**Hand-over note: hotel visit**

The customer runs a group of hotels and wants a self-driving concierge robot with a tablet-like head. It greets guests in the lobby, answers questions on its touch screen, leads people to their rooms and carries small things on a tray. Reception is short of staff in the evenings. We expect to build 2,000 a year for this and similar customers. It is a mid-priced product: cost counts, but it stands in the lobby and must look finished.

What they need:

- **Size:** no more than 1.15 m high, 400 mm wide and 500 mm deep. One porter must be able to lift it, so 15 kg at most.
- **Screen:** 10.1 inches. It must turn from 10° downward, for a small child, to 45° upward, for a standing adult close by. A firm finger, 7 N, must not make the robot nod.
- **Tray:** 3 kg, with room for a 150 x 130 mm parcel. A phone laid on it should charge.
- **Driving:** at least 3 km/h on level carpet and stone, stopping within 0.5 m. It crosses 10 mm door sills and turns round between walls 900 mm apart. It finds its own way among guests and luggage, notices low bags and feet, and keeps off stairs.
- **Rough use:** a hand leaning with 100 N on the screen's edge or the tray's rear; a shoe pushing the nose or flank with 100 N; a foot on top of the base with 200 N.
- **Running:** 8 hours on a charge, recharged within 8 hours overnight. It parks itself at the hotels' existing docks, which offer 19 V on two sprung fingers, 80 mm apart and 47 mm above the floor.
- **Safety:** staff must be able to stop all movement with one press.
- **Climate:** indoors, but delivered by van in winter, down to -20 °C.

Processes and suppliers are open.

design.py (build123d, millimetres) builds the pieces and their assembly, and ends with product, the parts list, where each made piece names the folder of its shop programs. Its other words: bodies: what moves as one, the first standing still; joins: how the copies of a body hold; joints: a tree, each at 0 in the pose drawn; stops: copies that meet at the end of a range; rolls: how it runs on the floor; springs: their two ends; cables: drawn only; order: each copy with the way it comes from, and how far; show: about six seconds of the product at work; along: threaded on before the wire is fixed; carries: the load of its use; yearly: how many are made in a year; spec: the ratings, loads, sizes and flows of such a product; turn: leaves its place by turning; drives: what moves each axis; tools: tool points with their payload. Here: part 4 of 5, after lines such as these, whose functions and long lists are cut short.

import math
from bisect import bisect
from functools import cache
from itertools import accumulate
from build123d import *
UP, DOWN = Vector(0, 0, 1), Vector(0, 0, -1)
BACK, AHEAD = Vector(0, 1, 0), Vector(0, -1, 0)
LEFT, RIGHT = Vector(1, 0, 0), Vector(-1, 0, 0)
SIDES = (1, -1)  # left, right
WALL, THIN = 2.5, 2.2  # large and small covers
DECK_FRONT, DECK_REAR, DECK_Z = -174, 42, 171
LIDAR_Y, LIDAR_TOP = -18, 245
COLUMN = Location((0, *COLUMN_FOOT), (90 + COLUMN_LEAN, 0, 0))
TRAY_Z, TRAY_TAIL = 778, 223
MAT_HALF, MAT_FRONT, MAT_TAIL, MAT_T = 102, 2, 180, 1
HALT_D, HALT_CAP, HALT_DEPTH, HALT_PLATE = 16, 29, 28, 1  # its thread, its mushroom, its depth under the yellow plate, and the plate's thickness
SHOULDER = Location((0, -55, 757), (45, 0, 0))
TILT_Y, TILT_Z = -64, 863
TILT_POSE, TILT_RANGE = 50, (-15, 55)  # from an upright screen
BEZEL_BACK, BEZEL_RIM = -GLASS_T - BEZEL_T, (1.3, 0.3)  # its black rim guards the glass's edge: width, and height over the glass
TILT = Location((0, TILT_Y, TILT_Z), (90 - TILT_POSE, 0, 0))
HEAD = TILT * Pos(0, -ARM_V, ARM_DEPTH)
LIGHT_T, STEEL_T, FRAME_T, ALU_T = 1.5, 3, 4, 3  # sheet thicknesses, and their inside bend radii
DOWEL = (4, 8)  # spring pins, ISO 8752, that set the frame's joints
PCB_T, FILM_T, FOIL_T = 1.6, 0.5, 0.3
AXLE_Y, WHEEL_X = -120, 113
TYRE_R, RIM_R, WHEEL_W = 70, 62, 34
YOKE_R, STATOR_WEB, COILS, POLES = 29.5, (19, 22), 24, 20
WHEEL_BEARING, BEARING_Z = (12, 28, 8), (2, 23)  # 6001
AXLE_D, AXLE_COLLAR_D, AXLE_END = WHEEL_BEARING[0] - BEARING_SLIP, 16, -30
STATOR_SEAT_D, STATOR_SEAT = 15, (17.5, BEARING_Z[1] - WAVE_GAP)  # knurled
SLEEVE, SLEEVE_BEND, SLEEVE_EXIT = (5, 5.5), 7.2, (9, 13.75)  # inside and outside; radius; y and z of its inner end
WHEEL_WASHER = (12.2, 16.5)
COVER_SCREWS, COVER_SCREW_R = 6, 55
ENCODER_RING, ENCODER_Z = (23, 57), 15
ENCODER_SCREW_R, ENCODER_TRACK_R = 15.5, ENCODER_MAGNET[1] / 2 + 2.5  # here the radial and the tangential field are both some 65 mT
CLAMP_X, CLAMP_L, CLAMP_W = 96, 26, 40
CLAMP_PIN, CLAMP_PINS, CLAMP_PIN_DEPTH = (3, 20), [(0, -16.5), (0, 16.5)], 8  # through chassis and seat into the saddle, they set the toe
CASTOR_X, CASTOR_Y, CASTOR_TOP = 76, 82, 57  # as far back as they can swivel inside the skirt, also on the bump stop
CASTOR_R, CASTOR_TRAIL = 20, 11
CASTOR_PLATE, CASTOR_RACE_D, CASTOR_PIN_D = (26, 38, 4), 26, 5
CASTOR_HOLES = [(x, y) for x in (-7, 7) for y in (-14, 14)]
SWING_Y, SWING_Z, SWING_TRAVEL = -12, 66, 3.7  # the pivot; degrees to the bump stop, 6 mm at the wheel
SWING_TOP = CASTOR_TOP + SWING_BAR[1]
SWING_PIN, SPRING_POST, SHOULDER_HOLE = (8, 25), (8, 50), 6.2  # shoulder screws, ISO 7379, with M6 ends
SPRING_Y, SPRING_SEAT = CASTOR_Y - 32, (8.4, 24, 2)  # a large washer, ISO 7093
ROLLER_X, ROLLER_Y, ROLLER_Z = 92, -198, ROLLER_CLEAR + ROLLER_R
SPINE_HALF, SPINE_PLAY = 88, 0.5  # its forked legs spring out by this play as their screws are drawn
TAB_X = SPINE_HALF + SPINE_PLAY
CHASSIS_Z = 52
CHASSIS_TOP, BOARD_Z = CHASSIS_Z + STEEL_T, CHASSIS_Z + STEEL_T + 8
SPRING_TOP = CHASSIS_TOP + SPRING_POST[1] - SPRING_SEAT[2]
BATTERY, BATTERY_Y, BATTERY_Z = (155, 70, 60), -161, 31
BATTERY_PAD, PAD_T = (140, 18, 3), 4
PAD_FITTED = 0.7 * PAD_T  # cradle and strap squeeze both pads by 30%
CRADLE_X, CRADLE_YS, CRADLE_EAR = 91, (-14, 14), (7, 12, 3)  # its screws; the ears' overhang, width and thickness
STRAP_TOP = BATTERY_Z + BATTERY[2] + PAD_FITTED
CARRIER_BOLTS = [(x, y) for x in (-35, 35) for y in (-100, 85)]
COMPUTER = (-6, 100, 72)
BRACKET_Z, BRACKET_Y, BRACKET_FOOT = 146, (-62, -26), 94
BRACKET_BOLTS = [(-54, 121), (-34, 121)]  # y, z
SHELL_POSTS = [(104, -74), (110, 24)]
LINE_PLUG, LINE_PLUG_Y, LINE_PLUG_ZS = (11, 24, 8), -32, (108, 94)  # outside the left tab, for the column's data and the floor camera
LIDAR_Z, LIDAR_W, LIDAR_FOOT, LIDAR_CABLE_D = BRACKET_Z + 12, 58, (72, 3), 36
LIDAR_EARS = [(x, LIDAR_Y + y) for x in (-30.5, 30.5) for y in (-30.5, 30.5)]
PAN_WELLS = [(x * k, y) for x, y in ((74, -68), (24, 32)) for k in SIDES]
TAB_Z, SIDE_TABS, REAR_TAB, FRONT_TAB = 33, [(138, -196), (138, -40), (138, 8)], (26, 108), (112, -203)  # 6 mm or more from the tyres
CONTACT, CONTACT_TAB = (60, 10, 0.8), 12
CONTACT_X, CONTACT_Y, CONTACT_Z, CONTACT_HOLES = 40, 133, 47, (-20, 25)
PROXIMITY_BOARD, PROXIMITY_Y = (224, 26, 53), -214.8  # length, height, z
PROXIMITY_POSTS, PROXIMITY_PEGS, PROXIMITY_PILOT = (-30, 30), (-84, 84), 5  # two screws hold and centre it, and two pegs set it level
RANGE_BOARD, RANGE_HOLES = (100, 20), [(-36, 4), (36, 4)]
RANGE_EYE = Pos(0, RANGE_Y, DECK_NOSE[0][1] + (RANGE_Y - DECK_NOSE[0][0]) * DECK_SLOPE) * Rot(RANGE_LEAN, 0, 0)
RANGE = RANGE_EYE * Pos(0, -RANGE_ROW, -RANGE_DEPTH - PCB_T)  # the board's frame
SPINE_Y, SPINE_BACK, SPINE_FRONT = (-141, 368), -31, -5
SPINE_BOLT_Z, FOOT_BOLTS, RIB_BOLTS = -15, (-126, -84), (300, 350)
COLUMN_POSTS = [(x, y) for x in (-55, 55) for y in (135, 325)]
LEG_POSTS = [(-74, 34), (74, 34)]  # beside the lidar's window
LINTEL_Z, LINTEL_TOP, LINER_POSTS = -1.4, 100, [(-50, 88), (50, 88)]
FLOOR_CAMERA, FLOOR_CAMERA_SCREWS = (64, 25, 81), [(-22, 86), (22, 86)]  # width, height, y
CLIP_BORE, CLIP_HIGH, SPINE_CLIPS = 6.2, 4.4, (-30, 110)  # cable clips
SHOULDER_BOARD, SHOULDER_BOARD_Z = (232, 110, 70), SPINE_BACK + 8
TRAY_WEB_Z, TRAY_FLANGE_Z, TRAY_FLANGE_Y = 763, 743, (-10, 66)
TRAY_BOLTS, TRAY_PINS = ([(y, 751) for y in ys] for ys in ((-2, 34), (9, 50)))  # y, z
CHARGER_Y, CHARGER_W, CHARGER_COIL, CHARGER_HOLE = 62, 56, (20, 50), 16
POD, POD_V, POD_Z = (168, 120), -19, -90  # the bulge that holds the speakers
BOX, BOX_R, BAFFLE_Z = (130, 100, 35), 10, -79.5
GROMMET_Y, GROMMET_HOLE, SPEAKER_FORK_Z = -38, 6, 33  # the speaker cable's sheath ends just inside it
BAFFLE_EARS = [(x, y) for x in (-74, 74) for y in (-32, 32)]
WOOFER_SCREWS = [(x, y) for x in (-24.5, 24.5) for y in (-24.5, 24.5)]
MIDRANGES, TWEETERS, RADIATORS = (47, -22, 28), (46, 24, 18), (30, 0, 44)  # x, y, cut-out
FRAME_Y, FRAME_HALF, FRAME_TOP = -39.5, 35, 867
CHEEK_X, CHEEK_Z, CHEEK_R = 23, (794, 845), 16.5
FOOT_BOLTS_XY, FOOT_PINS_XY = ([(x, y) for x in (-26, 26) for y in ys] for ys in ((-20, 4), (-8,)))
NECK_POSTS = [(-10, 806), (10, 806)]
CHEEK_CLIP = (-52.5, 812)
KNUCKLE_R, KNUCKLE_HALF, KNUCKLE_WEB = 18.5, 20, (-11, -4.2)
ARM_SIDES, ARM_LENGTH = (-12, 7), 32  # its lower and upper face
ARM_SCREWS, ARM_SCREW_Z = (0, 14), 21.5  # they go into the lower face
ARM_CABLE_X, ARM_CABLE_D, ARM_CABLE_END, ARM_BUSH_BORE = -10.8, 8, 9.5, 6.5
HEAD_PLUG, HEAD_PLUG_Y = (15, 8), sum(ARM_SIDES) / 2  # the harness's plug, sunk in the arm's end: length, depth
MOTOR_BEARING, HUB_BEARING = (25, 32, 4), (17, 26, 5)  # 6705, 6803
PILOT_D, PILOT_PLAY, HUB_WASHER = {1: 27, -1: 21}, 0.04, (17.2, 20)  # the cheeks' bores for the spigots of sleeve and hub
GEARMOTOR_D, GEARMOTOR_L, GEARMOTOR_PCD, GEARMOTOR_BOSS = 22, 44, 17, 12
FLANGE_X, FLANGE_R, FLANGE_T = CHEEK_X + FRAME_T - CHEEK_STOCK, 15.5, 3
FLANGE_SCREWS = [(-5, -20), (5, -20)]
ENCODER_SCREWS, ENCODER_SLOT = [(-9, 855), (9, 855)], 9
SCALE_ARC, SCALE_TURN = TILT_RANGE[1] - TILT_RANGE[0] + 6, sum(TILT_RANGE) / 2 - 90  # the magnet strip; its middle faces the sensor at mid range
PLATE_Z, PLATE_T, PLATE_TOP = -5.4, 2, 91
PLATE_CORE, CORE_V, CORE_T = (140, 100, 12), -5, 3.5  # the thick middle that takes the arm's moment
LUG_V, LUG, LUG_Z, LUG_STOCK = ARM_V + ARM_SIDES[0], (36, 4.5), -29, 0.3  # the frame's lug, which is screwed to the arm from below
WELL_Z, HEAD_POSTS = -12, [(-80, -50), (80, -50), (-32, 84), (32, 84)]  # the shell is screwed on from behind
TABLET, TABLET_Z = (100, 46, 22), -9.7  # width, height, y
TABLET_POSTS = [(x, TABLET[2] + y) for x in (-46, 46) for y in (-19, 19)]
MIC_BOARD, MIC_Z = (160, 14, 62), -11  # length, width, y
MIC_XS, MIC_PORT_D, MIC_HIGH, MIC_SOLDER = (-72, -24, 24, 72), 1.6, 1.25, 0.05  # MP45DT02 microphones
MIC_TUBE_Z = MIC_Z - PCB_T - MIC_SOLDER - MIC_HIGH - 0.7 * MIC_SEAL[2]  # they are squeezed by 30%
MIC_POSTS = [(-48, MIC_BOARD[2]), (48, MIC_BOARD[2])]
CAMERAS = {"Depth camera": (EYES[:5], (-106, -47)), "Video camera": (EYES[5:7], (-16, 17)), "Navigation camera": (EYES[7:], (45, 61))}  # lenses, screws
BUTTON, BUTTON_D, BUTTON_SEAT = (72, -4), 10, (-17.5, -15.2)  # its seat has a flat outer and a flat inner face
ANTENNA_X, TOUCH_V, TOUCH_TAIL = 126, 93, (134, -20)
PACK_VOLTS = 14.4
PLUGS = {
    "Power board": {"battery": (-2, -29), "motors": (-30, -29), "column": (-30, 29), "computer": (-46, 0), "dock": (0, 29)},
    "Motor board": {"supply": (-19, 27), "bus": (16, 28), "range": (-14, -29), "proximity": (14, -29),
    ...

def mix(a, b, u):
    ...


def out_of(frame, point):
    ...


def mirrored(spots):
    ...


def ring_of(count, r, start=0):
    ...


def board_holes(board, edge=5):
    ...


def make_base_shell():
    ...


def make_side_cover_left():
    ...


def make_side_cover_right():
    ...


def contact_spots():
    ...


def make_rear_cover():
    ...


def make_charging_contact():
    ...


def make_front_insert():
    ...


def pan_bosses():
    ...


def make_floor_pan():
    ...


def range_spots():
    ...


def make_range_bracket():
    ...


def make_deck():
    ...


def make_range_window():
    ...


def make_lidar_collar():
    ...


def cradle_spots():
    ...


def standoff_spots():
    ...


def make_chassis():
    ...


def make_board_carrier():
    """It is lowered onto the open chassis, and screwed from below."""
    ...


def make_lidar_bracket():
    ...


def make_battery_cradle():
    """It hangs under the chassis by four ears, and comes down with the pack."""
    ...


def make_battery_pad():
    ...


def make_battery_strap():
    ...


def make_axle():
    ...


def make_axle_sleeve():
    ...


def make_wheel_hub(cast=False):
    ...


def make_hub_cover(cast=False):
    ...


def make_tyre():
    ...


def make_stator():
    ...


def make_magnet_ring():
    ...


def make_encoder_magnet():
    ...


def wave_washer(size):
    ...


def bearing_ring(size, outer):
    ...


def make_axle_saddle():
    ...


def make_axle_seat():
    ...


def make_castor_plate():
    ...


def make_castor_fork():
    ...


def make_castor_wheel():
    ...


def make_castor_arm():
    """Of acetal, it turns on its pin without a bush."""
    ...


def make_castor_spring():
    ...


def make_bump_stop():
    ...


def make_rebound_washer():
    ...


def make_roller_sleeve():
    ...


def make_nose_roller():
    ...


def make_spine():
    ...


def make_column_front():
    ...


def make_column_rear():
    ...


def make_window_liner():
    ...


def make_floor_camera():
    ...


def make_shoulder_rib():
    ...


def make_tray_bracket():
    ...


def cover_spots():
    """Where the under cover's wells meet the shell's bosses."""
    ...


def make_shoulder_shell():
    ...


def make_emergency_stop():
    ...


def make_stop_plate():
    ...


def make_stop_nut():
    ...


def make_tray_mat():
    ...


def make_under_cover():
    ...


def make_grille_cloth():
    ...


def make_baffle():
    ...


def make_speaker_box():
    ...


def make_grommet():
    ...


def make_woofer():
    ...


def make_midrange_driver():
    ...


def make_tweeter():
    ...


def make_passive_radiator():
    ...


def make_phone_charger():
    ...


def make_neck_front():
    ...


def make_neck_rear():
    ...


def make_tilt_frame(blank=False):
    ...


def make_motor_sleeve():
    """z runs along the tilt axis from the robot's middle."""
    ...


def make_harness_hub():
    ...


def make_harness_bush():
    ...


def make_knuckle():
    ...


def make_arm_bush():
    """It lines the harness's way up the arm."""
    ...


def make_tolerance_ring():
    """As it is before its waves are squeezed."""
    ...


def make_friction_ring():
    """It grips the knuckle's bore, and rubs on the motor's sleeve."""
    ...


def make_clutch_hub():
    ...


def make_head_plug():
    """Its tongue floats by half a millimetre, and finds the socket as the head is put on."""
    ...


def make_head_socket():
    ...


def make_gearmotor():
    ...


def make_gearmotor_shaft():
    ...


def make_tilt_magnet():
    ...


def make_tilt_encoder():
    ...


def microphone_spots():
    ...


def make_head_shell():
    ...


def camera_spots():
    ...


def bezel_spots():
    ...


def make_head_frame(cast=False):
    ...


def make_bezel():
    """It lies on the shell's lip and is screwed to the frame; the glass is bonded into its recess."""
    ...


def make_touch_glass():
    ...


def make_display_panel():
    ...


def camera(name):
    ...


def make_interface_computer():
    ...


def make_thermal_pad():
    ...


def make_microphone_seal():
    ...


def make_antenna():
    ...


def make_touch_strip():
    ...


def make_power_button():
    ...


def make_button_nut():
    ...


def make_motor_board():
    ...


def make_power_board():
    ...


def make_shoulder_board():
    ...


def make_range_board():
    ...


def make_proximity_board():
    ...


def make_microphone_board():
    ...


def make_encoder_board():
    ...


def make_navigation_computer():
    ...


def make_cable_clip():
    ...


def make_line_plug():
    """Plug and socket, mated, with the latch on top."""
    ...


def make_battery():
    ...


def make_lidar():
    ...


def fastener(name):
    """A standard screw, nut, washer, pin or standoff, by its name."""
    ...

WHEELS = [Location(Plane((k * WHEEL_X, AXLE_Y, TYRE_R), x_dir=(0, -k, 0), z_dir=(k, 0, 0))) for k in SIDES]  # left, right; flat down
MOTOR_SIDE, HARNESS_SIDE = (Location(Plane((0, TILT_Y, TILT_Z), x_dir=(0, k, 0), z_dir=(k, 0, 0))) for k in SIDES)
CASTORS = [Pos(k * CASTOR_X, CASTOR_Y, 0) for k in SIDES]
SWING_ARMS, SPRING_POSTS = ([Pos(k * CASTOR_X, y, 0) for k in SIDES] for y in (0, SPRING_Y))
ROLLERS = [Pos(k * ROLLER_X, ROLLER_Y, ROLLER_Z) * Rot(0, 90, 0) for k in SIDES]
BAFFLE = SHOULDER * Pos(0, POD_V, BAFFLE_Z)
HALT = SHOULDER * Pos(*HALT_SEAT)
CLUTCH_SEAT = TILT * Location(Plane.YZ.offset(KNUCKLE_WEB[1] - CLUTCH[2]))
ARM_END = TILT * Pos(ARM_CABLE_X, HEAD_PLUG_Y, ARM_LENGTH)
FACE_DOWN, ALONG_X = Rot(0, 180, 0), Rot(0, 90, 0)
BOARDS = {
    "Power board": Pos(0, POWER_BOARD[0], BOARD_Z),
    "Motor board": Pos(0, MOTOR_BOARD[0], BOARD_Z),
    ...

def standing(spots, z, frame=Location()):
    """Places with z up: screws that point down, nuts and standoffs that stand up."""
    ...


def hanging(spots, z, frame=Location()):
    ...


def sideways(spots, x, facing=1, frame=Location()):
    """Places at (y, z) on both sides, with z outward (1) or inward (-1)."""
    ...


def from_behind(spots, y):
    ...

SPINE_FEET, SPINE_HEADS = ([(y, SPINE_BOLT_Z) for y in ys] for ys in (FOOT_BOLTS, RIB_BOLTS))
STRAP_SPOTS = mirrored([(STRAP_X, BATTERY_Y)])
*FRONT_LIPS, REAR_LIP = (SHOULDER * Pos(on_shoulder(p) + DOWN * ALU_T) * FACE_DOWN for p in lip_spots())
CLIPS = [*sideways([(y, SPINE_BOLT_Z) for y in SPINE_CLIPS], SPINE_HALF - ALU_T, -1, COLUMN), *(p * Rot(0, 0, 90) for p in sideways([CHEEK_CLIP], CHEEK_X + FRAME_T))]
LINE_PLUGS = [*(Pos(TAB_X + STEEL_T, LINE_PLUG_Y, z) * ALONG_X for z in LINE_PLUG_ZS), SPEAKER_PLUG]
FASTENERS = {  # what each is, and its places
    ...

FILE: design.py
    "Strap screw": ("ISO7380 M4x8", standing(STRAP_SPOTS, CHASSIS_TOP + LIGHT_T)),
    "Cradle screw": ("ISO7380 M4x10", hanging(cradle_spots(), CHASSIS_Z - CRADLE_EAR[2])),
    "Carrier screw": ("ISO7380 M4x8", hanging(CARRIER_BOLTS, CHASSIS_Z)),
    "Pan screw": ("ISO7380 M4x8", hanging(PAN_WELLS, CHASSIS_Z - THIN)),
    "Bracket screw": ("ISO7380 M4x10", sideways(BRACKET_BOLTS, TAB_X + STEEL_T)),
    "Spine screw": ("ISO7380 M6x12", sideways(SPINE_FEET, TAB_X + STEEL_T, 1, COLUMN)),
    "Rib screw": ("ISO7380 M5x10", sideways(SPINE_HEADS, SPINE_HALF + ALU_T, 1, COLUMN)),
    "Tray screw": ("ISO7380 M5x10", sideways(TRAY_BOLTS, SPINE_HALF + ALU_T)),
    "Tilt foot screw": ("ISO7380 M4x10", standing(FOOT_BOLTS_XY, TRAY_WEB_Z + ALU_T + FRAME_T)),
    "Board screw": ("ISO7045 M3x6", standing(standoff_spots(), BOARD_Z + PCB_T)),
    "Lidar screw": ("ISO7045 M3x12", standing(LIDAR_EARS, LIDAR_Z + 4.8)),
    "Shoulder board screw": ("ISO7045 M3x6", standing(board_holes(SHOULDER_BOARD), SHOULDER_BOARD_Z + PCB_T, COLUMN)),
    "Floor camera screw": ("ISO7045 M3x8", hanging(FLOOR_CAMERA_SCREWS, SPINE_BACK, COLUMN)),
    "Shell screw": ("TAPPING 2.9x9.5", hanging(mirrored(SHELL_POSTS), BRACKET_Z)),
    "Tab screw": ("TAPPING 2.9x9.5", standing(pan_bosses(), TAB_Z + WALL)),
    "Contact screw": ("TAPPING 2.2x6.5", from_behind(contact_spots(), CONTACT_Y + CONTACT[2])),
    "Proximity screw": ("TAPPING 2.2x6", from_behind([(x, PROXIMITY_BOARD[2]) for x in PROXIMITY_POSTS], PROXIMITY_Y + PCB_T)),
    "Range board screw": ("ISO7045 M3x6", standing(RANGE_HOLES, PCB_T, RANGE)),
    "Range bracket screw": ("TAPPING 2.9x9.5", [Pos(p + DOWN * LIGHT_T) * FACE_DOWN for p in range_spots()]),
    "Liner screw": ("TAPPING 2.9x25", hanging(LINER_POSTS, SPINE_BACK, COLUMN)),
    "Column screw": ("TAPPING 3.5x30", hanging(COLUMN_POSTS, SPINE_BACK - 2, COLUMN)),
    "Leg screw": ("TAPPING 2.9x25", hanging(LEG_POSTS, SPINE_BACK - 2, COLUMN)),
    "Lip screw": ("TAPPING 2.9x9.5", FRONT_LIPS),
    "Rear lip screw": ("TAPPING 2.9x25", [REAR_LIP]),
    "Under cover screw": ("TAPPING 2.9x9.5", [SHOULDER * Pos(p + DOWN * 2) * FACE_DOWN for p in cover_spots()]),
    "Baffle screw": ("TAPPING 2.9x9.5", standing(BAFFLE_EARS, WALL, BAFFLE)),
    "Woofer screw": ("TAPPING 2.9x9.5", hanging(WOOFER_SCREWS, -2, BAFFLE)),
    "Neck screw": ("TAPPING 2.9x25", from_behind(NECK_POSTS, FRAME_Y + 2)),
    "Flange screw": ("ISO7045 M3x6", [p for side in (MOTOR_SIDE, HARNESS_SIDE) for p in standing(FLANGE_SCREWS, FLANGE_X + FLANGE_T, side)]),
    "Gearmotor screw": ("ISO7045 M2x5", hanging(ring_of(3, GEARMOTOR_PCD / 2, 90), -2, MOTOR_SIDE)),
    "Tilt encoder screw": ("ISO7045 M2x4", from_behind(ENCODER_SCREWS, FRAME_Y + 1.2)),
    "Arm screw": ("ISO7380 M4x12", [TILT * Pos(x, ARM_SIDES[0] - LUG[1], ARM_SCREW_Z) * Rot(90, 0, 0) for x in ARM_SCREWS]),
    "Bezel screw": ("ISO7045 M2x5", hanging(bezel_spots(), PLATE_Z - PLATE_T, HEAD)),
    "Head shell screw": ("ISO7045 M3x8", hanging(HEAD_POSTS, WELL_Z - 2, HEAD)),
    "Computer screw": ("ISO7045 M2x5", hanging(TABLET_POSTS, TABLET_Z - 1.2, HEAD)),
    "Camera screw": ("ISO7045 M2x5", hanging(camera_spots(), TABLET_Z - 1, HEAD)),
    "Microphone screw": ("ISO7045 M2x6", hanging(MIC_POSTS, MIC_Z - PCB_T, HEAD)),
}


def fasteners(name):
    size, places = FASTENERS[name]
    return [place * fastener(size) for place in places]


# ---------------------------------------------------------------- Helpers for the product's lists

def xyz(v):
    return [round(c, 3) + 0 for c in Vector(v)]


def way_of(frame, way=UP):
    return out_of(frame, way) - frame.position


def each(name, count=None):
    return [f"{name}-{k + 1}" for k in range(count or len(FASTENERS[name][1]))]


def put(copies, way=None, travel=60):
    return {"put": [copies] if isinstance(copies, str) else copies, **({"from": xyz(way), "travel": travel} if way else {})}


def fasten(name, part=slice(None), travel=None):
    """The steps that bring in fasteners along their own axes, one step for each direction."""
    size, places = FASTENERS[name]
    ways = {}
    for copy, place in list(zip(each(name), places))[part]:
        ways.setdefault(tuple(xyz(way_of(place) * (-1 if "STANDOFF" in size else 1))), []).append(copy)
    length = float(size.split("x")[1]) if "x" in size else 1
    return [put(copies, way, travel or length + 2) for way, copies in ways.items()]


def group(name, *steps):
    return {"group": name, "steps": list(steps)}


def hinge(name, on, at, axis):
    return {"name": name, "type": "hinge", "on": on, "moves": name, "at": xyz(at), "axis": xyz(axis)}


def made(material, finish, *names):
    return {name: {"folder": name.lower().replace(" ", "_"), "material": material, "finish": finish} for name in names}


def unit(bought, grams, finish="black plastic", material="ABS", **more):
    return {"bought": bought, "grams": grams, "finish": finish, "material": material, **more}


def tapped(d, pitch, spots, z0, z1):
    return [{"male": False, "d": d, "pitch": pitch, "from": [round(x, 3), round(y, 3), z0], "to": [round(x, 3), round(y, 3), z1]} for x, y in spots]


def firsts(*names):
    return [f"{name}-1" for name in names]


def wheel_steps(n):
    """The left (1) or right (2) wheel motor, built on the bench."""
    out, inner, outer = way_of(WHEELS[n - 1]), 2 * n - 1, 2 * n
    bearing = lambda k: [f"Wheel bearing inner ring-{k}", f"Wheel bearing outer ring-{k}"]
    return [
        group(f"rotor {n}", put(f"Wheel hub-{n}"), put(bearing(outer), -out, 35), put(f"Magnet ring-{n}", -out, 30), put(f"Tyre-{n}", out, 40)),
        group(f"cover {n}", put(f"Hub cover-{n}"), put(bearing(inner), out, 15), put(f"Encoder magnet-{n}", out, 15)),
        group(f"wheel {n}", put(f"Axle-{n}"), {**put(f"Axle sleeve-{n}"), "in_place": "threaded"}, put(f"Stator-{n}", out, 35),
              put(f"Encoder board-{n}", -out, 50), *fasten("Encoder screw", slice(2 * n - 2, 2 * n)),
              put(f"Wheel wave washer-{n}", out, 15), put(f"@rotor {n}", out, 40), put(f"@cover {n}", -out, 45),
              *fasten("Hub screw", slice(COVER_SCREWS * (n - 1), COVER_SCREWS * n))),
    ]


def suspension_steps(n):
    """The left (1) or right (2) castor on its arm, and the spring's post."""
    return [
        group(f"castor {n}", put(f"Castor arm-{n}"), put([f"Castor {piece}-{n}" for piece in ("plate", "fork", "wheel")], DOWN, 20), *fasten("Castor screw", slice(4 * n - 4, 4 * n))),
        group(f"post {n}", put(f"Spring post-{n}"), put(f"Spring seat-{n}", DOWN, 65), put(f"Bump stop-{n}", DOWN, 65)),
    ]


def wheel_body(n):
    rotor = [f"{name}-{n}" for name in ("Wheel hub", "Hub cover", "Tyre", "Magnet ring", "Encoder magnet")]
    return rotor + each("Wheel bearing outer ring", 2 * n)[-2:] + each("Hub screw", COVER_SCREWS * n)[-COVER_SCREWS:]


def wheel_joins(n):
    pairs = [("Stator", "Axle", "press"), ("Magnet ring", "Wheel hub", "glue"), ("Tyre", "Wheel hub", "glue"), ("Encoder magnet", "Hub cover", "glue")]
    return [
        *([f"{a}-{n}", f"{b}-{n}", how] for a, b, how in pairs),
        [f"Wheel bearing outer ring-{2 * n - 1}", f"Hub cover-{n}", "press"],
        [f"Wheel bearing outer ring-{2 * n}", f"Wheel hub-{n}", "press"],
    ]


# ---------------------------------------------------------------- Cable ways

def via(frame, *points, body="frame"):
    """Points of a cable's way in a frame: (x, y, z), or that and a direction."""
    return [(body, out_of(frame, p[:3]), way_of(frame, p[3]) if len(p) > 3 else None) for p in points]


def free(*points):
    return via(Location(), *points)


def in_head(*points):
    return via(HEAD, *points, body="head")


def plug(board, name, way, high=2.0, frame=Location(), body="frame"):
    return via(frame * BOARDS[board], (*PLUGS[board][name], PCB_T + high, way), body=body)


def upright(board, name, way):
    """The straight run into (DOWN) or out of (UP) an upright plug."""
    run = plug(board, name, way) + plug(board, name, way, 12)
    return run if way == UP else run[::-1]


def socket(x, y, way):
    """The same, at one of the navigation computer's sockets."""
    run = free(*((x, COMPUTER[0] + y, BOARD_Z + z, way) for z in (9, 16)))
    return run if way == UP else run[::-1]


def cable(d, colour, *runs):
    way = [p for run in runs for p in run]
    spots = [p for _, p, _ in way]
    steps = [Vector(), *((b - a).normalized() for a, b in zip(spots, spots[1:])), Vector()]
    through = [[body, xyz(p), xyz((given or steps[k] + steps[k + 1]).normalized())] for k, (body, p, given) in enumerate(way)]
    return {"d": d, "finish": f"{colour} rubber", "through": through}


def twin(d, across, *runs):
    """A red and a black lead, side by side."""
    shifted = lambda k: [(body, p + across * (k * (d + 0.2) / 2), way) for run in runs for body, p, way in run]
    return [cable(d, colour, shifted(k)) for k, colour in zip(SIDES, ("red", "black"))]


def wheel_cables(n, side, k):
    """Three phase leads and the encoder's cable, through the axle to the motor board. Their crimped ends get their housings once the wheel is shut."""
    wheel, (mouth, z), (px, py) = WHEELS[n - 1], SLEEVE_EXIT, PLUGS["Motor board"][f"{side} motor"]

    def in_sleeve(x, y):
        return via(wheel, (x, mouth, z - y, AHEAD), (x, SLEEVE_BEND, z - y, AHEAD), (x, y, z - SLEEVE_BEND, DOWN), (x, y, AXLE_END - 2, DOWN))

    phases = [cable(1.4, colour, via(wheel, (-k * 3 * i, YOKE_R, 17, AHEAD), (-k * 1.8 * i, 13, 16.6)), in_sleeve(-k * 1.4 * i, 0.9 * abs(i) - 1.6),
                    free((k * (71 - abs(i)), AXLE_Y + 2 + 2.5 * i, 80, UP), (k * 64, AXLE_Y + 14 + 3 * i, 94)),
                    via(BOARDS["Motor board"], *((px, py + 3.96 * i, PCB_T + high, DOWN) for high in (14, 2))))
              for i, colour in ((-1, "yellow"), (0, "green"), (1, "blue"))]
    sensors = cable(2, "grey", plug("Encoder board", "sensors", AHEAD, 1.3, wheel), in_sleeve(0, 1.2),
                    free((k * 73, AXLE_Y + 10, 70, BACK), (k * 71, AXLE_Y + 32, 84), (k * 65, AXLE_Y + 43, 87)), upright("Motor board", f"{side} encoder", DOWN))
    return [*phases, sensors]


def leg(side):
    """Up one leg of the spine, past the lidar's window, in its two clips."""
    return via(COLUMN, *((side * (SPINE_HALF - ALU_T - CLIP_HIGH), y + end, SPINE_BOLT_Z, BACK) for y in SPINE_CLIPS for end in (-8, 8)))


def line_plug(n, end, way):
    """The front or lower (-1) or the other (1) end of an in-line plug, for a cable that enters (1) or leaves (-1) it."""
    return via(LINE_PLUGS[n - 1], (0, end * LINE_PLUG[1] / 2, LINE_PLUG[2] / 2, AHEAD * end * way))


def round_tab(n):
    """From inside the left tab, round its front edge and into an in-line plug."""
    z = LINE_PLUG_ZS[n - 1]
    return free((68, -58, z, AHEAD), (82, -72, z, LEFT), (95.5, -58, z, BACK)) + line_plug(n, -1, 1)


def to_neck(x, to):
    """Up through the shoulder, in front of the speaker box."""
    return via(COLUMN, (x, 300, -17, BACK), (mix(x, to, 0.3), 360, -17, BACK)) + free((mix(x, to, 0.7), -98, 620), (to, -87, 672))


def from_shoulder(name, to):
    return plug("Shoulder board", name, BACK, 2.5) + to_neck(PLUGS["Shoulder board"][name][0], to)


def up_neck(x, side, aside=0.0):
    """Up the neck, and through the clip on one of the tilt frame's cheeks."""
    (y, z), clip = CHEEK_CLIP, side * (CHEEK_X + FRAME_T + CLIP_HIGH)
    return free((x, -70 + aside, 718), (x, -56 + aside, 750), (mix(x, clip, 0.6), -52 + aside, 782), *((clip, y + aside, z + end, UP) for end in (-7, 7)))


def to_tablet(x, end, *start):
    """From the head's upper edge, between the frame and the microphones, to the interface computer."""
    return in_head(*start, (x, 68, -9.2), (mix(x, end, 0.6), 54, -9.2), (end, TABLET[2] + TABLET[1] / 2, TABLET_Z - 0.6))


if __name__ == "__main__":
    axle, sleeve, stator, encoder_board = make_axle(), make_axle_sleeve(), make_stator(), make_encoder_board()
    hub, hub_cover, tyre = make_wheel_hub(), make_hub_cover(), make_tyre()
    magnet_ring, encoder_magnet, washer = make_magnet_ring(), make_encoder_magnet(), wave_washer(WHEEL_WASHER)
    inner_ring, outer_ring = bearing_ring(WHEEL_BEARING, False), bearing_ring(WHEEL_BEARING, True)
    saddle, seat, clip = make_axle_saddle(), make_axle_seat(), make_cable_clip()
    castor_plate, castor_fork, castor_wheel = make_castor_plate(), make_castor_fork(), make_castor_wheel()
    castor_arm, castor_spring, bump_stop, rebound_washer = make_castor_arm(), make_castor_spring(), make_bump_stop(), make_rebound_washer()
    roller, roller_sleeve, in_line = make_nose_roller(), make_roller_sleeve(), make_line_plug()
    pad, contact, shoulder_rib = make_battery_pad(), make_charging_contact(), make_shoulder_rib()
    midrange, tweeter, radiator = make_midrange_driver(), make_tweeter(), make_passive_radiator()
    antenna, touch_strip, seal = make_antenna(), make_touch_strip(), make_microphone_seal()
    assembly = Compound(children=[
        Location() * make_chassis(),  # Chassis-1
        Location() * make_lidar_bracket(),  # Lidar bracket-1
        Location() * make_base_shell(),  # Base shell-1
        Location() * make_side_cover_left(),  # Side cover left-1
        Location() * make_side_cover_right(),  # Side cover right-1
        Location() * make_rear_cover(),  # Rear cover-1
        Location() * make_front_insert(),  # Front insert-1
        Location() * make_floor_pan(),  # Floor pan-1
        Location() * make_deck(),  # Deck-1
        RANGE_EYE * make_range_window(),  # Range window-1
        RANGE * make_range_bracket(),  # Range bracket-1
        Pos(0, LIDAR_Y, DECK_Z) * make_lidar_collar(),  # Lidar collar-1
        Location() * make_lidar(),  # Lidar-1
        *[Location(Plane((k * CONTACT_X, CONTACT_Y, CONTACT_Z), x_dir=(k, 0, 0), z_dir=BACK)) * contact for k in SIDES],  # Charging contact
        Pos(0, BATTERY_Y, 0) * make_battery_cradle(),  # Battery cradle-1
        Pos(0, BATTERY_Y, BATTERY_Z) * make_battery(),  # Battery-1
        *[Pos(0, BATTERY_Y, z) * pad for z in (BATTERY_Z - PAD_FITTED, STRAP_TOP - PAD_T)],  # Battery pad
        Pos(0, BATTERY_Y, 0) * make_battery_strap(),  # Battery strap-1
        Pos(0, 0, CHASSIS_TOP) * make_board_carrier(),  # Board carrier-1
        BOARDS["Power board"] * make_power_board(),  # Power board-1
        BOARDS["Motor board"] * make_motor_board(),  # Motor board-1
        BOARDS["Range board"] * make_range_board(),  # Range board-1
        BOARDS["Proximity board"] * make_proximity_board(),  # Proximity board-1
        Pos(0, COMPUTER[0], BOARD_Z) * make_navigation_computer(),  # Navigation computer-1
        *[wheel * axle for wheel in WHEELS],  # Axle
        *[wheel * sleeve for wheel in WHEELS],  # Axle sleeve
        *[wheel * stator for wheel in WHEELS],  # Stator
        *[wheel * BOARDS["Encoder board"] * encoder_board for wheel in WHEELS],  # Encoder board
        *[wheel * Pos(0, 0, z) * inner_ring for wheel in WHEELS for z in BEARING_Z],  # Wheel bearing inner ring
        *[wheel * Pos(0, 0, z) * outer_ring for wheel in WHEELS for z in BEARING_Z],  # Wheel bearing outer ring

        *[wheel * Pos(0, 0, STATOR_SEAT[1]) * washer for wheel in WHEELS],  # Wheel wave washer
        *[wheel * hub for wheel in WHEELS],  # Wheel hub
        *[wheel * magnet_ring for wheel in WHEELS],  # Magnet ring
        *[wheel * hub_cover for wheel in WHEELS],  # Hub cover
        *[wheel * encoder_magnet for wheel in WHEELS],  # Encoder magnet
        *[wheel * tyre for wheel in WHEELS],  # Tyre
        *[Pos(k * CLAMP_X, AXLE_Y, CHASSIS_TOP) * seat for k in SIDES],  # Axle seat
        *[Pos(k * CLAMP_X, AXLE_Y, TYRE_R) * saddle for k in SIDES],  # Axle saddle
        *[place * castor_plate for place in CASTORS],  # Castor plate
        *[place * castor_fork for place in CASTORS],  # Castor fork
        *[place * Pos(0, CASTOR_TRAIL, CASTOR_R) * ALONG_X * castor_wheel for place in CASTORS],  # Castor wheel
        *[place * castor_arm for place in SWING_ARMS],  # Castor arm
        *[place * Pos(0, 0, SWING_TOP) * castor_spring for place in SPRING_POSTS],  # Castor spring
        *[place * bump_stop for place in SPRING_POSTS],  # Bump stop
        *[place * rebound_washer for place in SPRING_POSTS],  # Rebound washer
        *[place * roller_sleeve for place in ROLLERS],  # Roller sleeve
        *[place * roller for place in ROLLERS],  # Nose roller
        *[place * in_line for place in LINE_PLUGS],  # Line plug
        COLUMN * make_spine(),  # Spine-1
        *[place * clip for place in CLIPS],  # Cable clip
        COLUMN * make_window_liner(),  # Window liner-1
        COLUMN * make_floor_camera(),  # Floor camera-1
        BOARDS["Shoulder board"] * make_shoulder_board(),  # Shoulder board-1
        COLUMN * make_column_front(),  # Column front-1
        COLUMN * make_column_rear(),  # Column rear-1
        *[Location(Plane.YZ.offset(x)) * shoulder_rib for x in (SPINE_HALF, -SPINE_HALF - ALU_T)],  # Shoulder rib
        Location() * make_tray_bracket(),  # Tray bracket-1
        Pos(0, CHARGER_Y, TRAY_WEB_Z + ALU_T) * make_phone_charger(),  # Phone charger-1
        SHOULDER * make_shoulder_shell(),  # Shoulder shell-1
        HALT * make_stop_plate(),  # Stop plate-1
        HALT * Pos(0, 0, HALT_PLATE) * make_emergency_stop(),  # Emergency stop-1
        HALT * Pos(0, 0, -WALL) * FACE_DOWN * make_stop_nut(),  # Stop nut-1
        Pos(0, 0, TRAY_Z - MAT_T) * make_tray_mat(),  # Tray mat-1
        SHOULDER * make_under_cover(),  # Under cover-1
        SHOULDER * Pos(0, POD_V, POD_Z + WALL) * make_grille_cloth(),  # Grille cloth-1
        BAFFLE * make_baffle(),  # Baffle-1
        BAFFLE * make_speaker_box(),  # Speaker box-1
        BAFFLE * Pos(0, GROMMET_Y, WALL + BOX[2]) * make_grommet(),  # Grommet-1
        BAFFLE * make_woofer(),  # Woofer-1
        *[place * midrange for place in standing(mirrored([MIDRANGES[:2]]), 0, BAFFLE)],  # Midrange driver
        *[place * tweeter for place in standing(mirrored([TWEETERS[:2]]), 0, BAFFLE)],  # Tweeter
        *[place * radiator for place in standing(mirrored([RADIATORS[:2]]), WALL + BOX[2], BAFFLE)],  # Passive radiator
        Location() * make_neck_front(),  # Neck front-1
        Location() * make_neck_rear(),  # Neck rear-1
        Location() * make_tilt_frame(),  # Tilt frame-1
        Location() * make_tilt_encoder(),  # Tilt encoder-1
        MOTOR_SIDE * make_motor_sleeve(),  # Motor sleeve-1
        MOTOR_SIDE * make_gearmotor(),  # Tilt gearmotor-1
        HARNESS_SIDE * make_harness_hub(),  # Harness hub-1
        HARNESS_SIDE * make_harness_bush(),  # Harness bush-1
        MOTOR_SIDE * Pos(0, 0, KNUCKLE_HALF - MOTOR_BEARING[2]) * bearing_ring(MOTOR_BEARING, False),  # Motor bearing inner ring-1
        MOTOR_SIDE * Pos(0, 0, KNUCKLE_HALF - MOTOR_BEARING[2]) * bearing_ring(MOTOR_BEARING, True),  # Motor bearing outer ring-1
        HARNESS_SIDE * Pos(0, 0, KNUCKLE_HALF - HUB_BEARING[2]) * bearing_ring(HUB_BEARING, False),  # Hub bearing inner ring-1
        HARNESS_SIDE * Pos(0, 0, KNUCKLE_HALF - HUB_BEARING[2]) * bearing_ring(HUB_BEARING, True),  # Hub bearing outer ring-1
        HARNESS_SIDE * Pos(0, 0, KNUCKLE_HALF) * wave_washer(HUB_WASHER),  # Hub wave washer-1
        TILT * make_gearmotor_shaft(),  # Gearmotor shaft-1
        CLUTCH_SEAT * make_clutch_hub(),  # Clutch hub-1
        CLUTCH_SEAT * make_tolerance_ring(),  # Tolerance ring-1
        MOTOR_SIDE * make_friction_ring(),  # Friction ring-1
        TILT * make_knuckle(),  # Knuckle-1
        TILT * Rot(SCALE_TURN - SCALE_ARC / 2, 0, 0) * make_tilt_magnet(),  # Tilt magnet-1
        TILT * Pos(ARM_CABLE_X, HEAD_PLUG_Y, 0) * make_arm_bush(),  # Arm bush-1
        ARM_END * make_head_plug(),  # Head plug-1
        ARM_END * make_head_socket(),  # Head socket-1
        HEAD * make_head_shell(),  # Head shell-1
        HEAD * Pos(*BUTTON, BUTTON_SEAT[0]) * make_power_button(),  # Power button-1
        HEAD * Pos(*BUTTON, BUTTON_SEAT[1]) * make_button_nut(),  # Button nut-1
        HEAD * make_head_frame(),  # Head frame-1
        HEAD * Pos(0, TABLET[2], PLATE_Z - CORE_T) * FACE_DOWN * make_thermal_pad(),  # Thermal pad-1
        *[place * seal for place in standing(microphone_spots(), MIC_TUBE_Z, HEAD)],  # Microphone seal
        HEAD * make_interface_computer(),  # Interface computer-1
        BOARDS["Microphone board"] * make_microphone_board(),  # Microphone board-1
        HEAD * camera("Depth camera"),  # Depth camera-1
        HEAD * camera("Video camera"),  # Video camera-1
        HEAD * camera("Navigation camera"),  # Navigation camera-1
        HEAD * make_display_panel(),  # Display panel-1
        HEAD * make_bezel(),  # Bezel-1
        *[place * antenna for place in hanging(mirrored([(ANTENNA_X, 20)]), BEZEL_BACK, HEAD)],  # Antenna
        HEAD * Pos(0, TOUCH_V, BEZEL_BACK) * FACE_DOWN * touch_strip,  # Touch strip-1
        HEAD * make_touch_glass(),  # Touch glass-1
        *[copy for copy in fasteners("Cradle nut")],  # Cradle nut
        *[copy for copy in fasteners("Carrier nut")],  # Carrier nut
        *[copy for copy in fasteners("Strap nut")],  # Strap nut
        *[copy for copy in fasteners("Pan nut")],  # Pan nut
        *[copy for copy in fasteners("Bracket nut")],  # Bracket nut
        *[copy for copy in fasteners("Spine nut")],  # Spine nut
        *[copy for copy in fasteners("Rib nut")],  # Rib nut
        *[copy for copy in fasteners("Tray nut")],  # Tray nut
        *[copy for copy in fasteners("Tilt foot nut")],  # Tilt foot nut
        *[copy for copy in fasteners("Roller nut")],  # Roller nut
        *[copy for copy in fasteners("Bezel insert")],  # Bezel insert
        *[copy for copy in fasteners("Swing nut")],  # Swing nut
        *[copy for copy in fasteners("Post nut")],  # Post nut
        *[copy for copy in fasteners("Spring seat")],  # Spring seat
        *[copy for copy in fasteners("Swing pin")],  # Swing pin
        *[copy for copy in fasteners("Spring post")],  # Spring post
        *[copy for copy in fasteners("Clamp pin")],  # Clamp pin
        *[copy for copy in fasteners("Bracket pin")],  # Bracket pin
        *[copy for copy in fasteners("Rest pin")],  # Rest pin
        *[copy for copy in fasteners("Spine pin")],  # Spine pin
        *[copy for copy in fasteners("Rib pin")],  # Rib pin
        *[copy for copy in fasteners("Tray pin")],  # Tray pin
        *[copy for copy in fasteners("Tilt foot pin")],  # Tilt foot pin
        *[copy for copy in fasteners("Board standoff")],  # Board standoff
        *[copy for copy in fasteners("Range standoff")],  # Range standoff
        *[copy for copy in fasteners("Lidar standoff")],  # Lidar standoff
        *[copy for copy in fasteners("Spine standoff")],  # Spine standoff
        *[copy for copy in fasteners("Hub screw")],  # Hub screw
        *[copy for copy in fasteners("Encoder screw")],  # Encoder screw
        *[copy for copy in fasteners("Clamp screw")],  # Clamp screw
        *[copy for copy in fasteners("Castor screw")],  # Castor screw
        *[copy for copy in fasteners("Roller screw")],  # Roller screw
        *[copy for copy in fasteners("Strap screw")],  # Strap screw
        *[copy for copy in fasteners("Cradle screw")],  # Cradle screw
        *[copy for copy in fasteners("Carrier screw")],  # Carrier screw
        *[copy for copy in fasteners("Pan screw")],  # Pan screw
        *[copy for copy in fasteners("Bracket screw")],  # Bracket screw
        *[copy for copy in fasteners("Spine screw")],  # Spine screw
        *[copy for copy in fasteners("Rib screw")],  # Rib screw
        *[copy for copy in fasteners("Tray screw")],  # Tray screw
        *[copy for copy in fasteners("Tilt foot screw")],  # Tilt foot screw
        *[copy for copy in fasteners("Board screw")],  # Board screw
        *[copy for copy in fasteners("Lidar screw")],  # Lidar screw
        *[copy for copy in fasteners("Shoulder board screw")],  # Shoulder board screw
        *[copy for copy in fasteners("Floor camera screw")],  # Floor camera screw
        *[copy for copy in fasteners("Shell screw")],  # Shell screw
        *[copy for copy in fasteners("Tab screw")],  # Tab screw
        *[copy for copy in fasteners("Contact screw")],  # Contact screw
        *[copy for copy in fasteners("Proximity screw")],  # Proximity screw
        *[copy for copy in fasteners("Range board screw")],  # Range board screw
        *[copy for copy in fasteners("Range bracket screw")],  # Range bracket screw
        *[copy for copy in fasteners("Liner screw")],  # Liner screw
        *[copy for copy in fasteners("Column screw")],  # Column screw
        *[copy for copy in fasteners("Leg screw")],  # Leg screw
        *[copy for copy in fasteners("Lip screw")],  # Lip screw
        *[copy for copy in fasteners("Rear lip screw")],  # Rear lip screw
        *[copy for copy in fasteners("Under cover screw")],  # Under cover screw
        *[copy for copy in fasteners("Baffle screw")],  # Baffle screw
        *[copy for copy in fasteners("Woofer screw")],  # Woofer screw
        *[copy for copy in fasteners("Neck screw")],  # Neck screw
        *[copy for copy in fasteners("Flange screw")],  # Flange screw
        *[copy for copy in fasteners("Gearmotor screw")],  # Gearmotor screw
        *[copy for copy in fasteners("Tilt encoder screw")],  # Tilt encoder screw
        *[copy for copy in fasteners("Arm screw")],  # Arm screw
        *[copy for copy in fasteners("Bezel screw")],  # Bezel screw
        *[copy for copy in fasteners("Head shell screw")],  # Head shell screw
        *[copy for copy in fasteners("Computer screw")],  # Computer screw
        *[copy for copy in fasteners("Camera screw")],  # Camera screw
        *[copy for copy in fasteners("Microphone screw")],  # Microphone screw
    ])

WHITE, BLACK, GREY = "#eef0f5 plastic", "#18191b plastic", "#34363a plastic"
CASTOR = "swivel castor 40 mm, soft tread, tapped plate"
ROLLER = "guide roller 24 x 8 on a steel sleeve, 5 mm bore"
DRAWER_PLUG = "floating blind-mate connector, 10 ways, 1 A a contact"
GEARMOTOR = "brushless gear motor 22 mm, 12 V 6 W, 10 mN m, three planetary stages 196:1, with Hall sensors"
WHEEL_MOTOR = f"frameless outer-rotor brushless motor 96 mm, {POLES} poles, 14.4 V 50 W"
HANDS = ((1, "left", 1), (2, "right", -1))  # copy number, name, side
PRESSED_IN = {
    "Chassis": ("Cradle nut", "Strap nut", "Pan nut", "Roller nut", "Clamp pin", "Bracket pin", "Rest pin", "Spine pin"),
    "Board carrier": ("Carrier nut", "Board standoff"),
    "Range bracket": ("Range standoff",),
    "Lidar bracket": ("Bracket nut", "Lidar standoff"),
    "Spine": ("Spine nut", "Rib nut", "Spine standoff", "Rib pin"),
    "Tray bracket": ("Tray nut", "Tilt foot nut", "Tray pin", "Tilt foot pin"),
    "Bezel": ("Bezel insert",),
}
COLUMN_UP, COLUMN_OUT, SHOULDER_OUT, HEAD_OUT = way_of(COLUMN, BACK), way_of(COLUMN), way_of(SHOULDER), way_of(HEAD)

product = {
    "name": "Temi personal robot, 10.1 inch screen",
    "yearly": 2000,
    "pieces": {
        **made("PC-ABS", WHITE, "Base shell", "Column front", "Column rear", "Shoulder shell", "Under cover", "Neck rear", "Head shell"),
        **made("ABS", BLACK, "Side cover left", "Side cover right", "Rear cover", "Floor pan", "Deck", "Window liner", "Neck front", "Bezel"),
        **made("ABS", BLACK, "Battery cradle", "Baffle", "Speaker box"),
        **made("ABS", GREY, "Lidar collar"),
        **made("PC", BLACK, "Front insert", "Range window"),
        **made("structural steel S355", "zinc steel", "Chassis", "Lidar bracket", "Tilt frame"),
        **made("steel DC01", "zinc steel", "Battery strap", "Board carrier", "Range bracket"),
        **made("aluminium 5052-H32", "aluminium", "Spine", "Shoulder rib", "Tray bracket"),
        **made("aluminium A380", "aluminium", "Wheel hub", "Hub cover", "Head frame"),
        **made("aluminium 6061-T6", "aluminium", "Axle seat"),
        **made("aluminium 6063-T6", "aluminium", "Axle saddle", "Motor sleeve", "Harness hub"),
        **made("aluminium 6063-T6", "black anodised aluminium", "Knuckle"),
        **made("steel C45", "blackened steel", "Axle", "Clutch hub"),
        **made("acetal (POM)", BLACK, "Castor arm"),
        **made("spring steel", "zinc steel", "Castor spring"),
        **made("brass C260", "nickel", "Charging contact"),
        **made("rubber NR", "black rubber", "Tyre"),
        **made("rubber EPDM", "#26282b rubber", "Tray mat"),
        **made("foam", "dark grey foam", "Battery pad"),
        **made("fabric", "grey fabric", "Grille cloth"),
        **made("FR4", "green plastic", *BOARDS),
        **{name: {"bought": size} for name, (size, _) in FASTENERS.items()},
        **{name: unit(f"spring pin ISO 8752, {d} x {length}", round(d * d * length / 260, 1), "blackened steel", "spring steel")
           for (d, length), names in ((CLAMP_PIN, ["Clamp pin"]), (DOWEL, ["Bracket pin", "Rest pin", "Spine pin", "Rib pin", "Tray pin", "Tilt foot pin"])) for name in names},
        **{name: unit(f"shoulder screw ISO 7379, {d} x {length}, M6", grams, "blackened steel", "alloy steel 42CrMo4",
                      threads=[{"male": True, "d": 6, "pitch": 1, "from": [0, 0, -length], "to": [0, 0, -length - 11]}])
           for name, (d, length), grams in (("Swing pin", SWING_PIN, 17), ("Spring post", SPRING_POST, 27))},
        "Spring seat": unit("large washer ISO 7093, 8.4 x 24 x 2", 6.2, "zinc steel", "steel DC01"),
        **{f"{name} bearing {ring} ring": {"bought": f"BEARING {size}"} for name, size in (("Wheel", 6001), ("Hub", 6803)) for ring in ("inner", "outer")},
        **{f"Motor bearing {ring} ring": unit("thin-section ball bearing 6705 2RS, 25 x 32 x 4", 3.5, "steel", "bearing steel 100Cr6") for ring in ("inner", "outer")},
        "Stator": unit(WHEEL_MOTOR, 420, "copper", "electrical steel M270-35A", threads=tapped(2, 0.4, mirrored([(ENCODER_SCREW_R, 0)]), ENCODER_Z, ENCODER_Z + 5)),
        "Magnet ring": unit(WHEEL_MOTOR, 170, "steel", "mild steel S235"),
        "Encoder magnet": unit(f"neodymium multipole ring magnet 40 x 46 x 8, N40, radially magnetised, {POLES} poles", 24, "nickel", "sintered neodymium"),
        "Wheel wave washer": unit("wave washer 12.2 x 16.5, 1.6 high", 0.2, "steel", "spring steel"),
        "Hub wave washer": unit("wave washer 17.2 x 20, 1.6 high", 0.2, "steel", "spring steel"),
        "Tolerance ring": unit("tolerance ring 14 x 16 x 6, slips at 2.5 N m", 0.6, "steel", "stainless spring steel 301"),
        "Friction ring": unit("friction ring 24.8 x 29 x 8, a slit acetal liner in a waved spring band, turns at 0.6 N m", 2, BLACK, "acetal (POM)"),
        "Emergency stop": unit("latching emergency stop button M16 x 1, 29 mm mushroom, with forced-opening contacts", 15, "#c3161c plastic", "PA6",
                               threads=[{"male": True, "d": HALT_D, "pitch": 1, "from": [0, 0, 0], "to": [0, 0, -12]}]),
        "Stop plate": unit("self-adhesive yellow plate for an emergency stop, 16.2 x 30 x 1", 0.5, "#f7c600 plastic"),
        "Stop nut": unit("panel nut M16 x 1", 1, BLACK, "PA6", threads=tapped(HALT_D, 1, [(0, 0)], 0, 2.5)),
        "Castor plate": unit(CASTOR, 45, "zinc steel", "steel DC01", threads=tapped(4, 0.7, CASTOR_HOLES, CASTOR_TOP, CASTOR_TOP - CASTOR_PLATE[2])),
        "Castor fork": unit(CASTOR, 30, "zinc steel", "steel DC01"),
        "Castor wheel": unit(CASTOR, 20, "grey rubber", "PA6"),
        "Bump stop": unit("rubber buffer sleeve 7.7 x 14 x 25.5", 3.3, "black rubber", "rubber NBR"),
        "Rebound washer": unit("rubber washer 8.5 x 18 x 2", 0.5, "black rubber", "rubber NBR"),
        "Roller sleeve": unit(ROLLER, 2.4, "zinc steel", "free-cutting steel 11SMnPb30"),
        "Nose roller": unit(ROLLER, 4, BLACK, "PA6"),
        "Line plug": unit("keyed in-line plug and socket, 6 ways, 5 A, with a self-adhesive holder", 3, BLACK, "PA6"),
        "Head plug": unit(DRAWER_PLUG + ", plug", 1, BLACK, "PA6"),
        "Head socket": unit(DRAWER_PLUG + ", socket", 1, BLACK, "PA6"),
        "Battery": unit("lithium-ion battery pack 14.4 V 15 Ah, with protection board and thermistor", 1400, "blue plastic"),
        "Navigation computer": unit("six-core single-board computer 12 V 8 W, with heat sink", 140, "green plastic", "FR4"),
        "Lidar": unit("360 degree lidar 5 V 2 W", 200, "#0e0f10 plastic"),
        "Floor camera": unit("depth camera module 5 V 1.5 W", 45, threads=tapped(3, 0.5, FLOOR_CAMERA_SCREWS, SPINE_BACK + ALU_T, SPINE_BACK + ALU_T + 7)),
        "Phone charger": unit("Qi wireless charger module 12 V 5 W", 35),
        "Woofer": unit("loudspeaker 57 mm, 4 ohm 10 W, with its gasket", 140, material="mild steel S235"),
        "Midrange driver": unit("closed-back loudspeaker 32 mm, 8 ohm 4 W", 25),
        "Tweeter": unit("dome tweeter 22 mm, 8 ohm 1 W, with its capacitor", 8),
        "Passive radiator": unit("passive radiator 50 mm", 15, "black rubber"),
        "Tilt gearmotor": unit(GEARMOTOR, 85, "steel", "mild steel S235", threads=tapped(2, 0.4, ring_of(3, GEARMOTOR_PCD / 2, 90), 0, 4.5)),
        "Gearmotor shaft": unit(GEARMOTOR, 4, "steel", "steel C45"),
        "Tilt magnet": unit("multipole magnet strip 8 x 0.8", 1, GREY, "ferrite"),
        "Tilt encoder": unit("absolute magnetic encoder module 3.3 V", 2, "green plastic", "FR4"),
        "Interface computer": unit("four-core tablet computer module 12 V 4 W, with wireless LAN", 35, "green plastic", "FR4"),
        "Display panel": unit("IPS display panel 10.1 inch, 1920 x 1200, 3 W", 150, "#2b3038 plastic", "glass"),
        "Touch glass": unit("capacitive touch glass 1 mm", 130, "clear", "glass"),
        "Depth camera": unit("time-of-flight depth camera module 5 V 1.5 W", 12, GREY),
        "Video camera": unit("twin 13 MP camera module, 60 and 95 degrees", 6, GREY),
        "Navigation camera": unit("colour camera module", 3, GREY),
        "Antenna": unit("self-adhesive wireless LAN antenna", 0.5),
        "Touch strip": unit("self-adhesive capacitive touch sensor", 0.5),
        "Power button": unit("panel push button M10 x 0.75, 24 V 50 mA", 2, WHITE, threads=[{"male": True, "d": BUTTON_D, "pitch": 0.75, "from": [0, 0, 0], "to": [0, 0, 8]}]),
        "Button nut": unit("panel nut M10 x 0.75", 1, "nickel", "brass C260", threads=tapped(BUTTON_D, 0.75, [(0, 0)], 0, 2)),
        "Axle sleeve": unit("silicone sleeving, 5 mm bore", 0.3, "white rubber", "silicone rubber"),
        "Grommet": unit("rubber grommet for a 6 mm hole, 3 mm bore", 0.2, "black rubber", "rubber EPDM"),
        "Cable clip": unit("self-adhesive cable clip 6 mm", 0.4, WHITE, "PA6"),
        "Thermal pad": unit("self-adhesive thermal pad 40 x 30 x 1, 3 W/mK", 3, "grey rubber", "silicone rubber"),
        "Microphone seal": unit("self-adhesive foam ring 2.4 x 5 x 2", 0.01, "dark grey foam", "foam"),
        "Arm bush": unit("rubber cable bush for an 8 mm hole", 0.3, "black rubber", "rubber EPDM"),
        "Harness bush": unit("rubber cable bush for a 12 mm hole", 1, "black rubber", "rubber EPDM"),
    },
    "bodies": {
        "frame": [],
        **{f"{side} wheel": wheel_body(n) for n, side, _ in HANDS},
        **{f"{side} castor{end}": [f"Castor {piece}-{n}"] for n, side, _ in HANDS for end, piece in (("", "fork"), (" wheel", "wheel"))},
        **{f"{side} swing arm": [f"Castor arm-{n}", f"Castor plate-{n}", *each("Castor screw", 4 * n)[-4:]] for n, side, _ in HANDS},
        **{f"{side} roller": [f"Nose roller-{n}"] for n, side, _ in HANDS},
        "head": [
            *firsts("Knuckle", "Gearmotor shaft", "Motor bearing outer ring", "Hub bearing outer ring", "Tilt magnet", "Clutch hub", "Tolerance ring", "Friction ring", "Arm bush", "Head plug", "Head socket"),
            *firsts("Head shell", "Power button", "Button nut", "Thermal pad"), *each("Microphone seal", len(MIC_XS)),
            *firsts("Head frame", "Interface computer", "Microphone board", *CAMERAS, "Display panel", "Bezel", "Touch strip", "Touch glass"), *each("Antenna", 2),
            *(copy for name in ("Arm screw", "Bezel insert", "Bezel screw", "Head shell screw", "Computer screw", "Camera screw", "Microphone screw") for copy in each(name)),
        ],
    },
    "joins": [
        *wheel_joins(1), *wheel_joins(2),
        *([copy, f"{sheet}-1", "press"] for sheet, names in PRESSED_IN.items() for name in names for copy in each(name)),
        *([*firsts(*pair), "press"] for pair in (("Harness bush", "Harness hub"), ("Arm bush", "Knuckle"), ("Grommet", "Speaker box"), ("Tolerance ring", "Knuckle"), ("Friction ring", "Knuckle"), ("Clutch hub", "Tolerance ring"))),
        *([f"Bump stop-{n}", f"Spring post-{n}", "press"] for n, _, _ in HANDS),
        # A spring pin grips in both the pieces that it sets
        *([copy, f"{host}-1", "press"] for name, host in (("Bracket pin", "Lidar bracket"), ("Spine pin", "Spine"), ("Tilt foot pin", "Tilt frame")) for copy in each(name)),
        *([copy, f"Shoulder rib-{k // 2 + 1}", "press"] for name in ("Rib pin", "Tray pin") for k, copy in enumerate(each(name))),
        # Retaining compound; it cures with the tilt unit screwed together, so that bearings and shaft keep the line of the bores
        *([*firsts(*pair), "glue"] for pair in (("Motor bearing outer ring", "Knuckle"), ("Hub bearing outer ring", "Knuckle"), ("Gearmotor shaft", "Clutch hub"))),
        # Collar and panel are held by tape that peels for service; the glass is bonded for good, over the whole face of the bezel;
        # the others are self-adhesive or bonded
        *([*firsts(*pair), "glue"] for pair in (
            ("Range window", "Deck"), ("Lidar collar", "Deck"), ("Battery pad", "Battery cradle"), ("Phone charger", "Tray bracket"),
            ("Tray mat", "Shoulder shell"), ("Stop plate", "Shoulder shell"), ("Grille cloth", "Under cover"), ("Speaker box", "Baffle"), ("Tilt magnet", "Knuckle"),
            ("Display panel", "Head frame"), ("Touch glass", "Bezel"), ("Touch strip", "Bezel"), ("Thermal pad", "Head frame"),
            ("Head plug", "Knuckle"), ("Head socket", "Head frame"))),
        *([copy, host, "glue"] for copy, host in zip(each("Line plug", 3), ("Chassis-1", "Chassis-1", "Shoulder rib-2"))),
        *([copy, f"{host}-1", "glue"] for name, host in (
            ("Midrange driver", "Baffle"), ("Tweeter", "Baffle"), ("Passive radiator", "Speaker box"), ("Antenna", "Bezel")) for copy in each(name, 2)),
        *([copy, "Head shell-1", "glue"] for copy in each("Microphone seal", len(MIC_XS))),
        *([copy, "Spine-1" if k < 4 else "Tilt frame-1", "glue"] for k, copy in enumerate(each("Cable clip", len(CLIPS)))),
        ["Battery pad-2", "Battery strap-1", "glue"],
    ],
    "joints": [
        *(hinge(f"{side} wheel", "frame", (k * WHEEL_X, AXLE_Y, TYRE_R), LEFT) for _, side, k in HANDS),
        {**hinge("tilt", "frame", (0, TILT_Y, TILT_Z), RIGHT), "moves": "head", "range": [angle - TILT_POSE for angle in TILT_RANGE]},
        *({**hinge(f"{side} swing arm", "frame", (k * CASTOR_X, SWING_Y, SWING_Z), LEFT), "range": [0, SWING_TRAVEL]} for _, side, k in HANDS),
        *(hinge(f"{side} castor", f"{side} swing arm", (k * CASTOR_X, CASTOR_Y, CASTOR_TOP - 8), UP) for _, side, k in HANDS),
        *(hinge(f"{side} castor wheel", f"{side} castor", (k * CASTOR_X, CASTOR_Y + CASTOR_TRAIL, CASTOR_R), LEFT) for _, side, k in HANDS),
        *(hinge(f"{side} roller", "frame", (k * ROLLER_X, ROLLER_Y, ROLLER_Z), LEFT) for _, side, k in HANDS),
    ],
    "stops": [{"joint": f"{side} swing arm", "at": at, "between": [f"Castor arm-{n}", f"{stop}-{n}"]}
              for n, side, _ in HANDS for at, stop in ((0, "Rebound washer"), (SWING_TRAVEL, "Bump stop"))],
    "springs": [{"copy": f"Castor spring-{n}", "from": ["frame", [k * CASTOR_X, SPRING_Y, SPRING_TOP]], "to": [f"{side} swing arm", [k * CASTOR_X, SPRING_Y, SWING_TOP]]}
                for n, side, k in HANDS],
    "rolls": {"along": xyz(AHEAD), "wheels": [["left wheel", "Tyre-1"], ["right wheel", "Tyre-2"],
                                              ["left castor wheel", "Castor wheel-1"], ["right castor wheel", "Castor wheel-2"]]},
    "drives": [
        *({"joint": f"{side} wheel", "by": [f"Stator-{n}", f"Magnet ring-{n}"], "rated": 1.3, "peak": 3, "speed": 820} for n, side, _ in HANDS),
        # The tilt's peak and speed are the controller's limits, and the clutch slips just above that peak. Without power the friction ring holds the head
        {"joint": "tilt", "by": ["Tilt gearmotor-1", "Gearmotor shaft-1"], "rated": 1.2, "peak": 2, "speed": 45},
    ],
    "tools": [{"on": "Tray mat-1", "at": [0, 80, TRAY_Z], "payload_kg": 3}],
    "carries": [{"on": ["Tray mat-1"], "newtons": 30}],
    "spec": {"size": [350, 450, None], "grams": 12000, "volts": PACK_VOLTS, "run_hours": 8,
             "loads": [  # a hand on the head's edges and on the tray's tail; a foot on the nose, on the deck and on a side cover
                 *({"on": "Head frame-1", "newtons": 100, "way": xyz(-HEAD_OUT), "at": xyz(out_of(HEAD, (x, y, PLATE_Z)))} for x, y in ((0, 88), (0, -72), (110, 0))),
                 {"on": "Shoulder shell-1", "newtons": 100, "at": [0, 200, TRAY_Z]},
                 {"on": "Base shell-1", "newtons": 100, "way": xyz(BACK), "at": [0, -223, 75]},
                 {"on": "Deck-1", "newtons": 200, "at": [0, -140, 150]},
                 {"on": "Side cover left-1", "newtons": 100, "way": xyz(RIGHT), "at": [172, -40, 90]}]},
    # Supply rails, at their peak currents
    #   14.4 V, 21 A: battery, on three contacts a pole, to the power board's two fuses. The dock's sprung fingers bring 19 V to the two contacts,
    #     which diodes keep dead otherwise. Docked, the electronics run from those 19 V, and the charger's 2.7 A go to the pack, up to 16.8 V;
    #     it ends at 0.27 A, and watches the pack's thermistor
    #   14.4 V, 14 A to the motor board, on two contacts a pole; 14.4 V, 4.2 A up the right leg to the shoulder board
    #   12 V, 2 A and 5 V, 2 A: power board, to the navigation computer, which passes 5 V to the lidar and the floor camera
    #   12 V, 2 A: shoulder board, to the phone charger and, by a 1.5 A fuse and two contacts a pole, to the head
    #   3.3 V, 0.5 A: motor and shoulder boards, for their sensors; 3.3 V, 2 mA: power board, for the stop latch
    #   Both 12 V rails sag to 10 V on a nearly empty pack; the computers and the phone charger run from 9 V
    # Drivers and inputs
    #   Wheel motors: three half bridges each on the motor board, 7 A peak, by three leads through the axle. Their currents are measured both ways,
    #     and the controller brakes at 1.5 m/s2 at most, which keeps the castors down. It reverses at 0.1 m/s at most. Its watchdog resets it within 0.2 s; a reset opens the bridges'
    #     supply until the controller arms it again, and shorts the windings, so that the wheels brake
    #   Wheel encoders: absolute within each pole pair, and counted from pair to pair for odometry; SPI to the motor board by the grey cable through the axle.
    #     Each wheel's zero is measured and stored in the final test
    #   Range and proximity boards: the motor board's two I2C plugs
    #   Tilt gearmotor with its Hall sensors, and the tilt encoder: three half bridges, a shunt and inputs on the shoulder board, by three cables up the neck
    #   Speakers: three channels of two amplifiers on the shoulder board, crossed over at 300 Hz: woofer 4 ohm, 10 W; left and right 8 ohm, 4 W each
    #   Lidar and floor camera: USB on the navigation computer. CAN joins it to motor and shoulder boards, whose controllers run on crystals
    #   Panel, touch, cameras, microphones, antennas: interface computer, by the harness through the hollow hub and the data cable down the left leg
    #   Power button: through the harness and the column's supply cable to the power board's latch. A press switches on. The next trips the stop latch,
    #     whose STOP lead holds the motor board in reset, shuts off the tilt's gate drivers by the fourth core of the column's supply cable, and tells the computer.
    #     So does a broken STOP lead. So does the emergency stop, whose contacts open the latch's 3.3 V loop; that runs over the shoulder board
    #     and down two more cores of the column's supply cable. Only switching off, by a press of 3 s that opens both main switches, and on again clears it. None of this needs software
    #   There is no mechanical brake but the head's friction ring, and no fan
    "cables": [
        # Supply in the base: battery, motors, computer, dock contacts. Leads to the black covers have a loop, to lower them by
        cable(7, "red", free((-2, -136, BATTERY_Z + BATTERY[2], UP), (-2, -114, 113, BACK), (-2, 16, 113, BACK)),
              plug("Power board", "battery", DOWN, 22), plug("Power board", "battery", DOWN)),
        cable(5.5, "red", upright("Power board", "motors", UP), free((-28, 21, 98, AHEAD), (-21, -38, 98, AHEAD)), upright("Motor board", "supply", DOWN)),
        cable(3.5, "black", upright("Power board", "computer", UP), free((-47, 55, 93, AHEAD), (-45, 26, 93, AHEAD)), socket(-43, 16, DOWN)),
        *(cable(2.2, colour, free((k * 11, CONTACT_Y - CONTACT_TAB, CONTACT_Z, AHEAD), (k * 15, 113, 57, UP), (k * 42, 106, 84), (k * 46, 100, 112, UP),
                                 (k * 26, 98, 126, RIGHT * k), (k * 4, 98, 104, DOWN)),
                plug("Power board", "dock", DOWN, 12, Pos(k * 2, 0, 0)), plug("Power board", "dock", DOWN, 2, Pos(k * 2, 0, 0)))
          for k, colour in zip(SIDES, ("black", "red"))),
        # Wheels, CAN, lidar, and the low sensors: a supply pair and a data pair each, with a loop to plug them by
        *(lead for hand in HANDS for lead in wheel_cables(*hand)),
        cable(3, "grey", upright("Motor board", "bus", UP), free((29, -39, 95)), socket(43, -16, DOWN)),
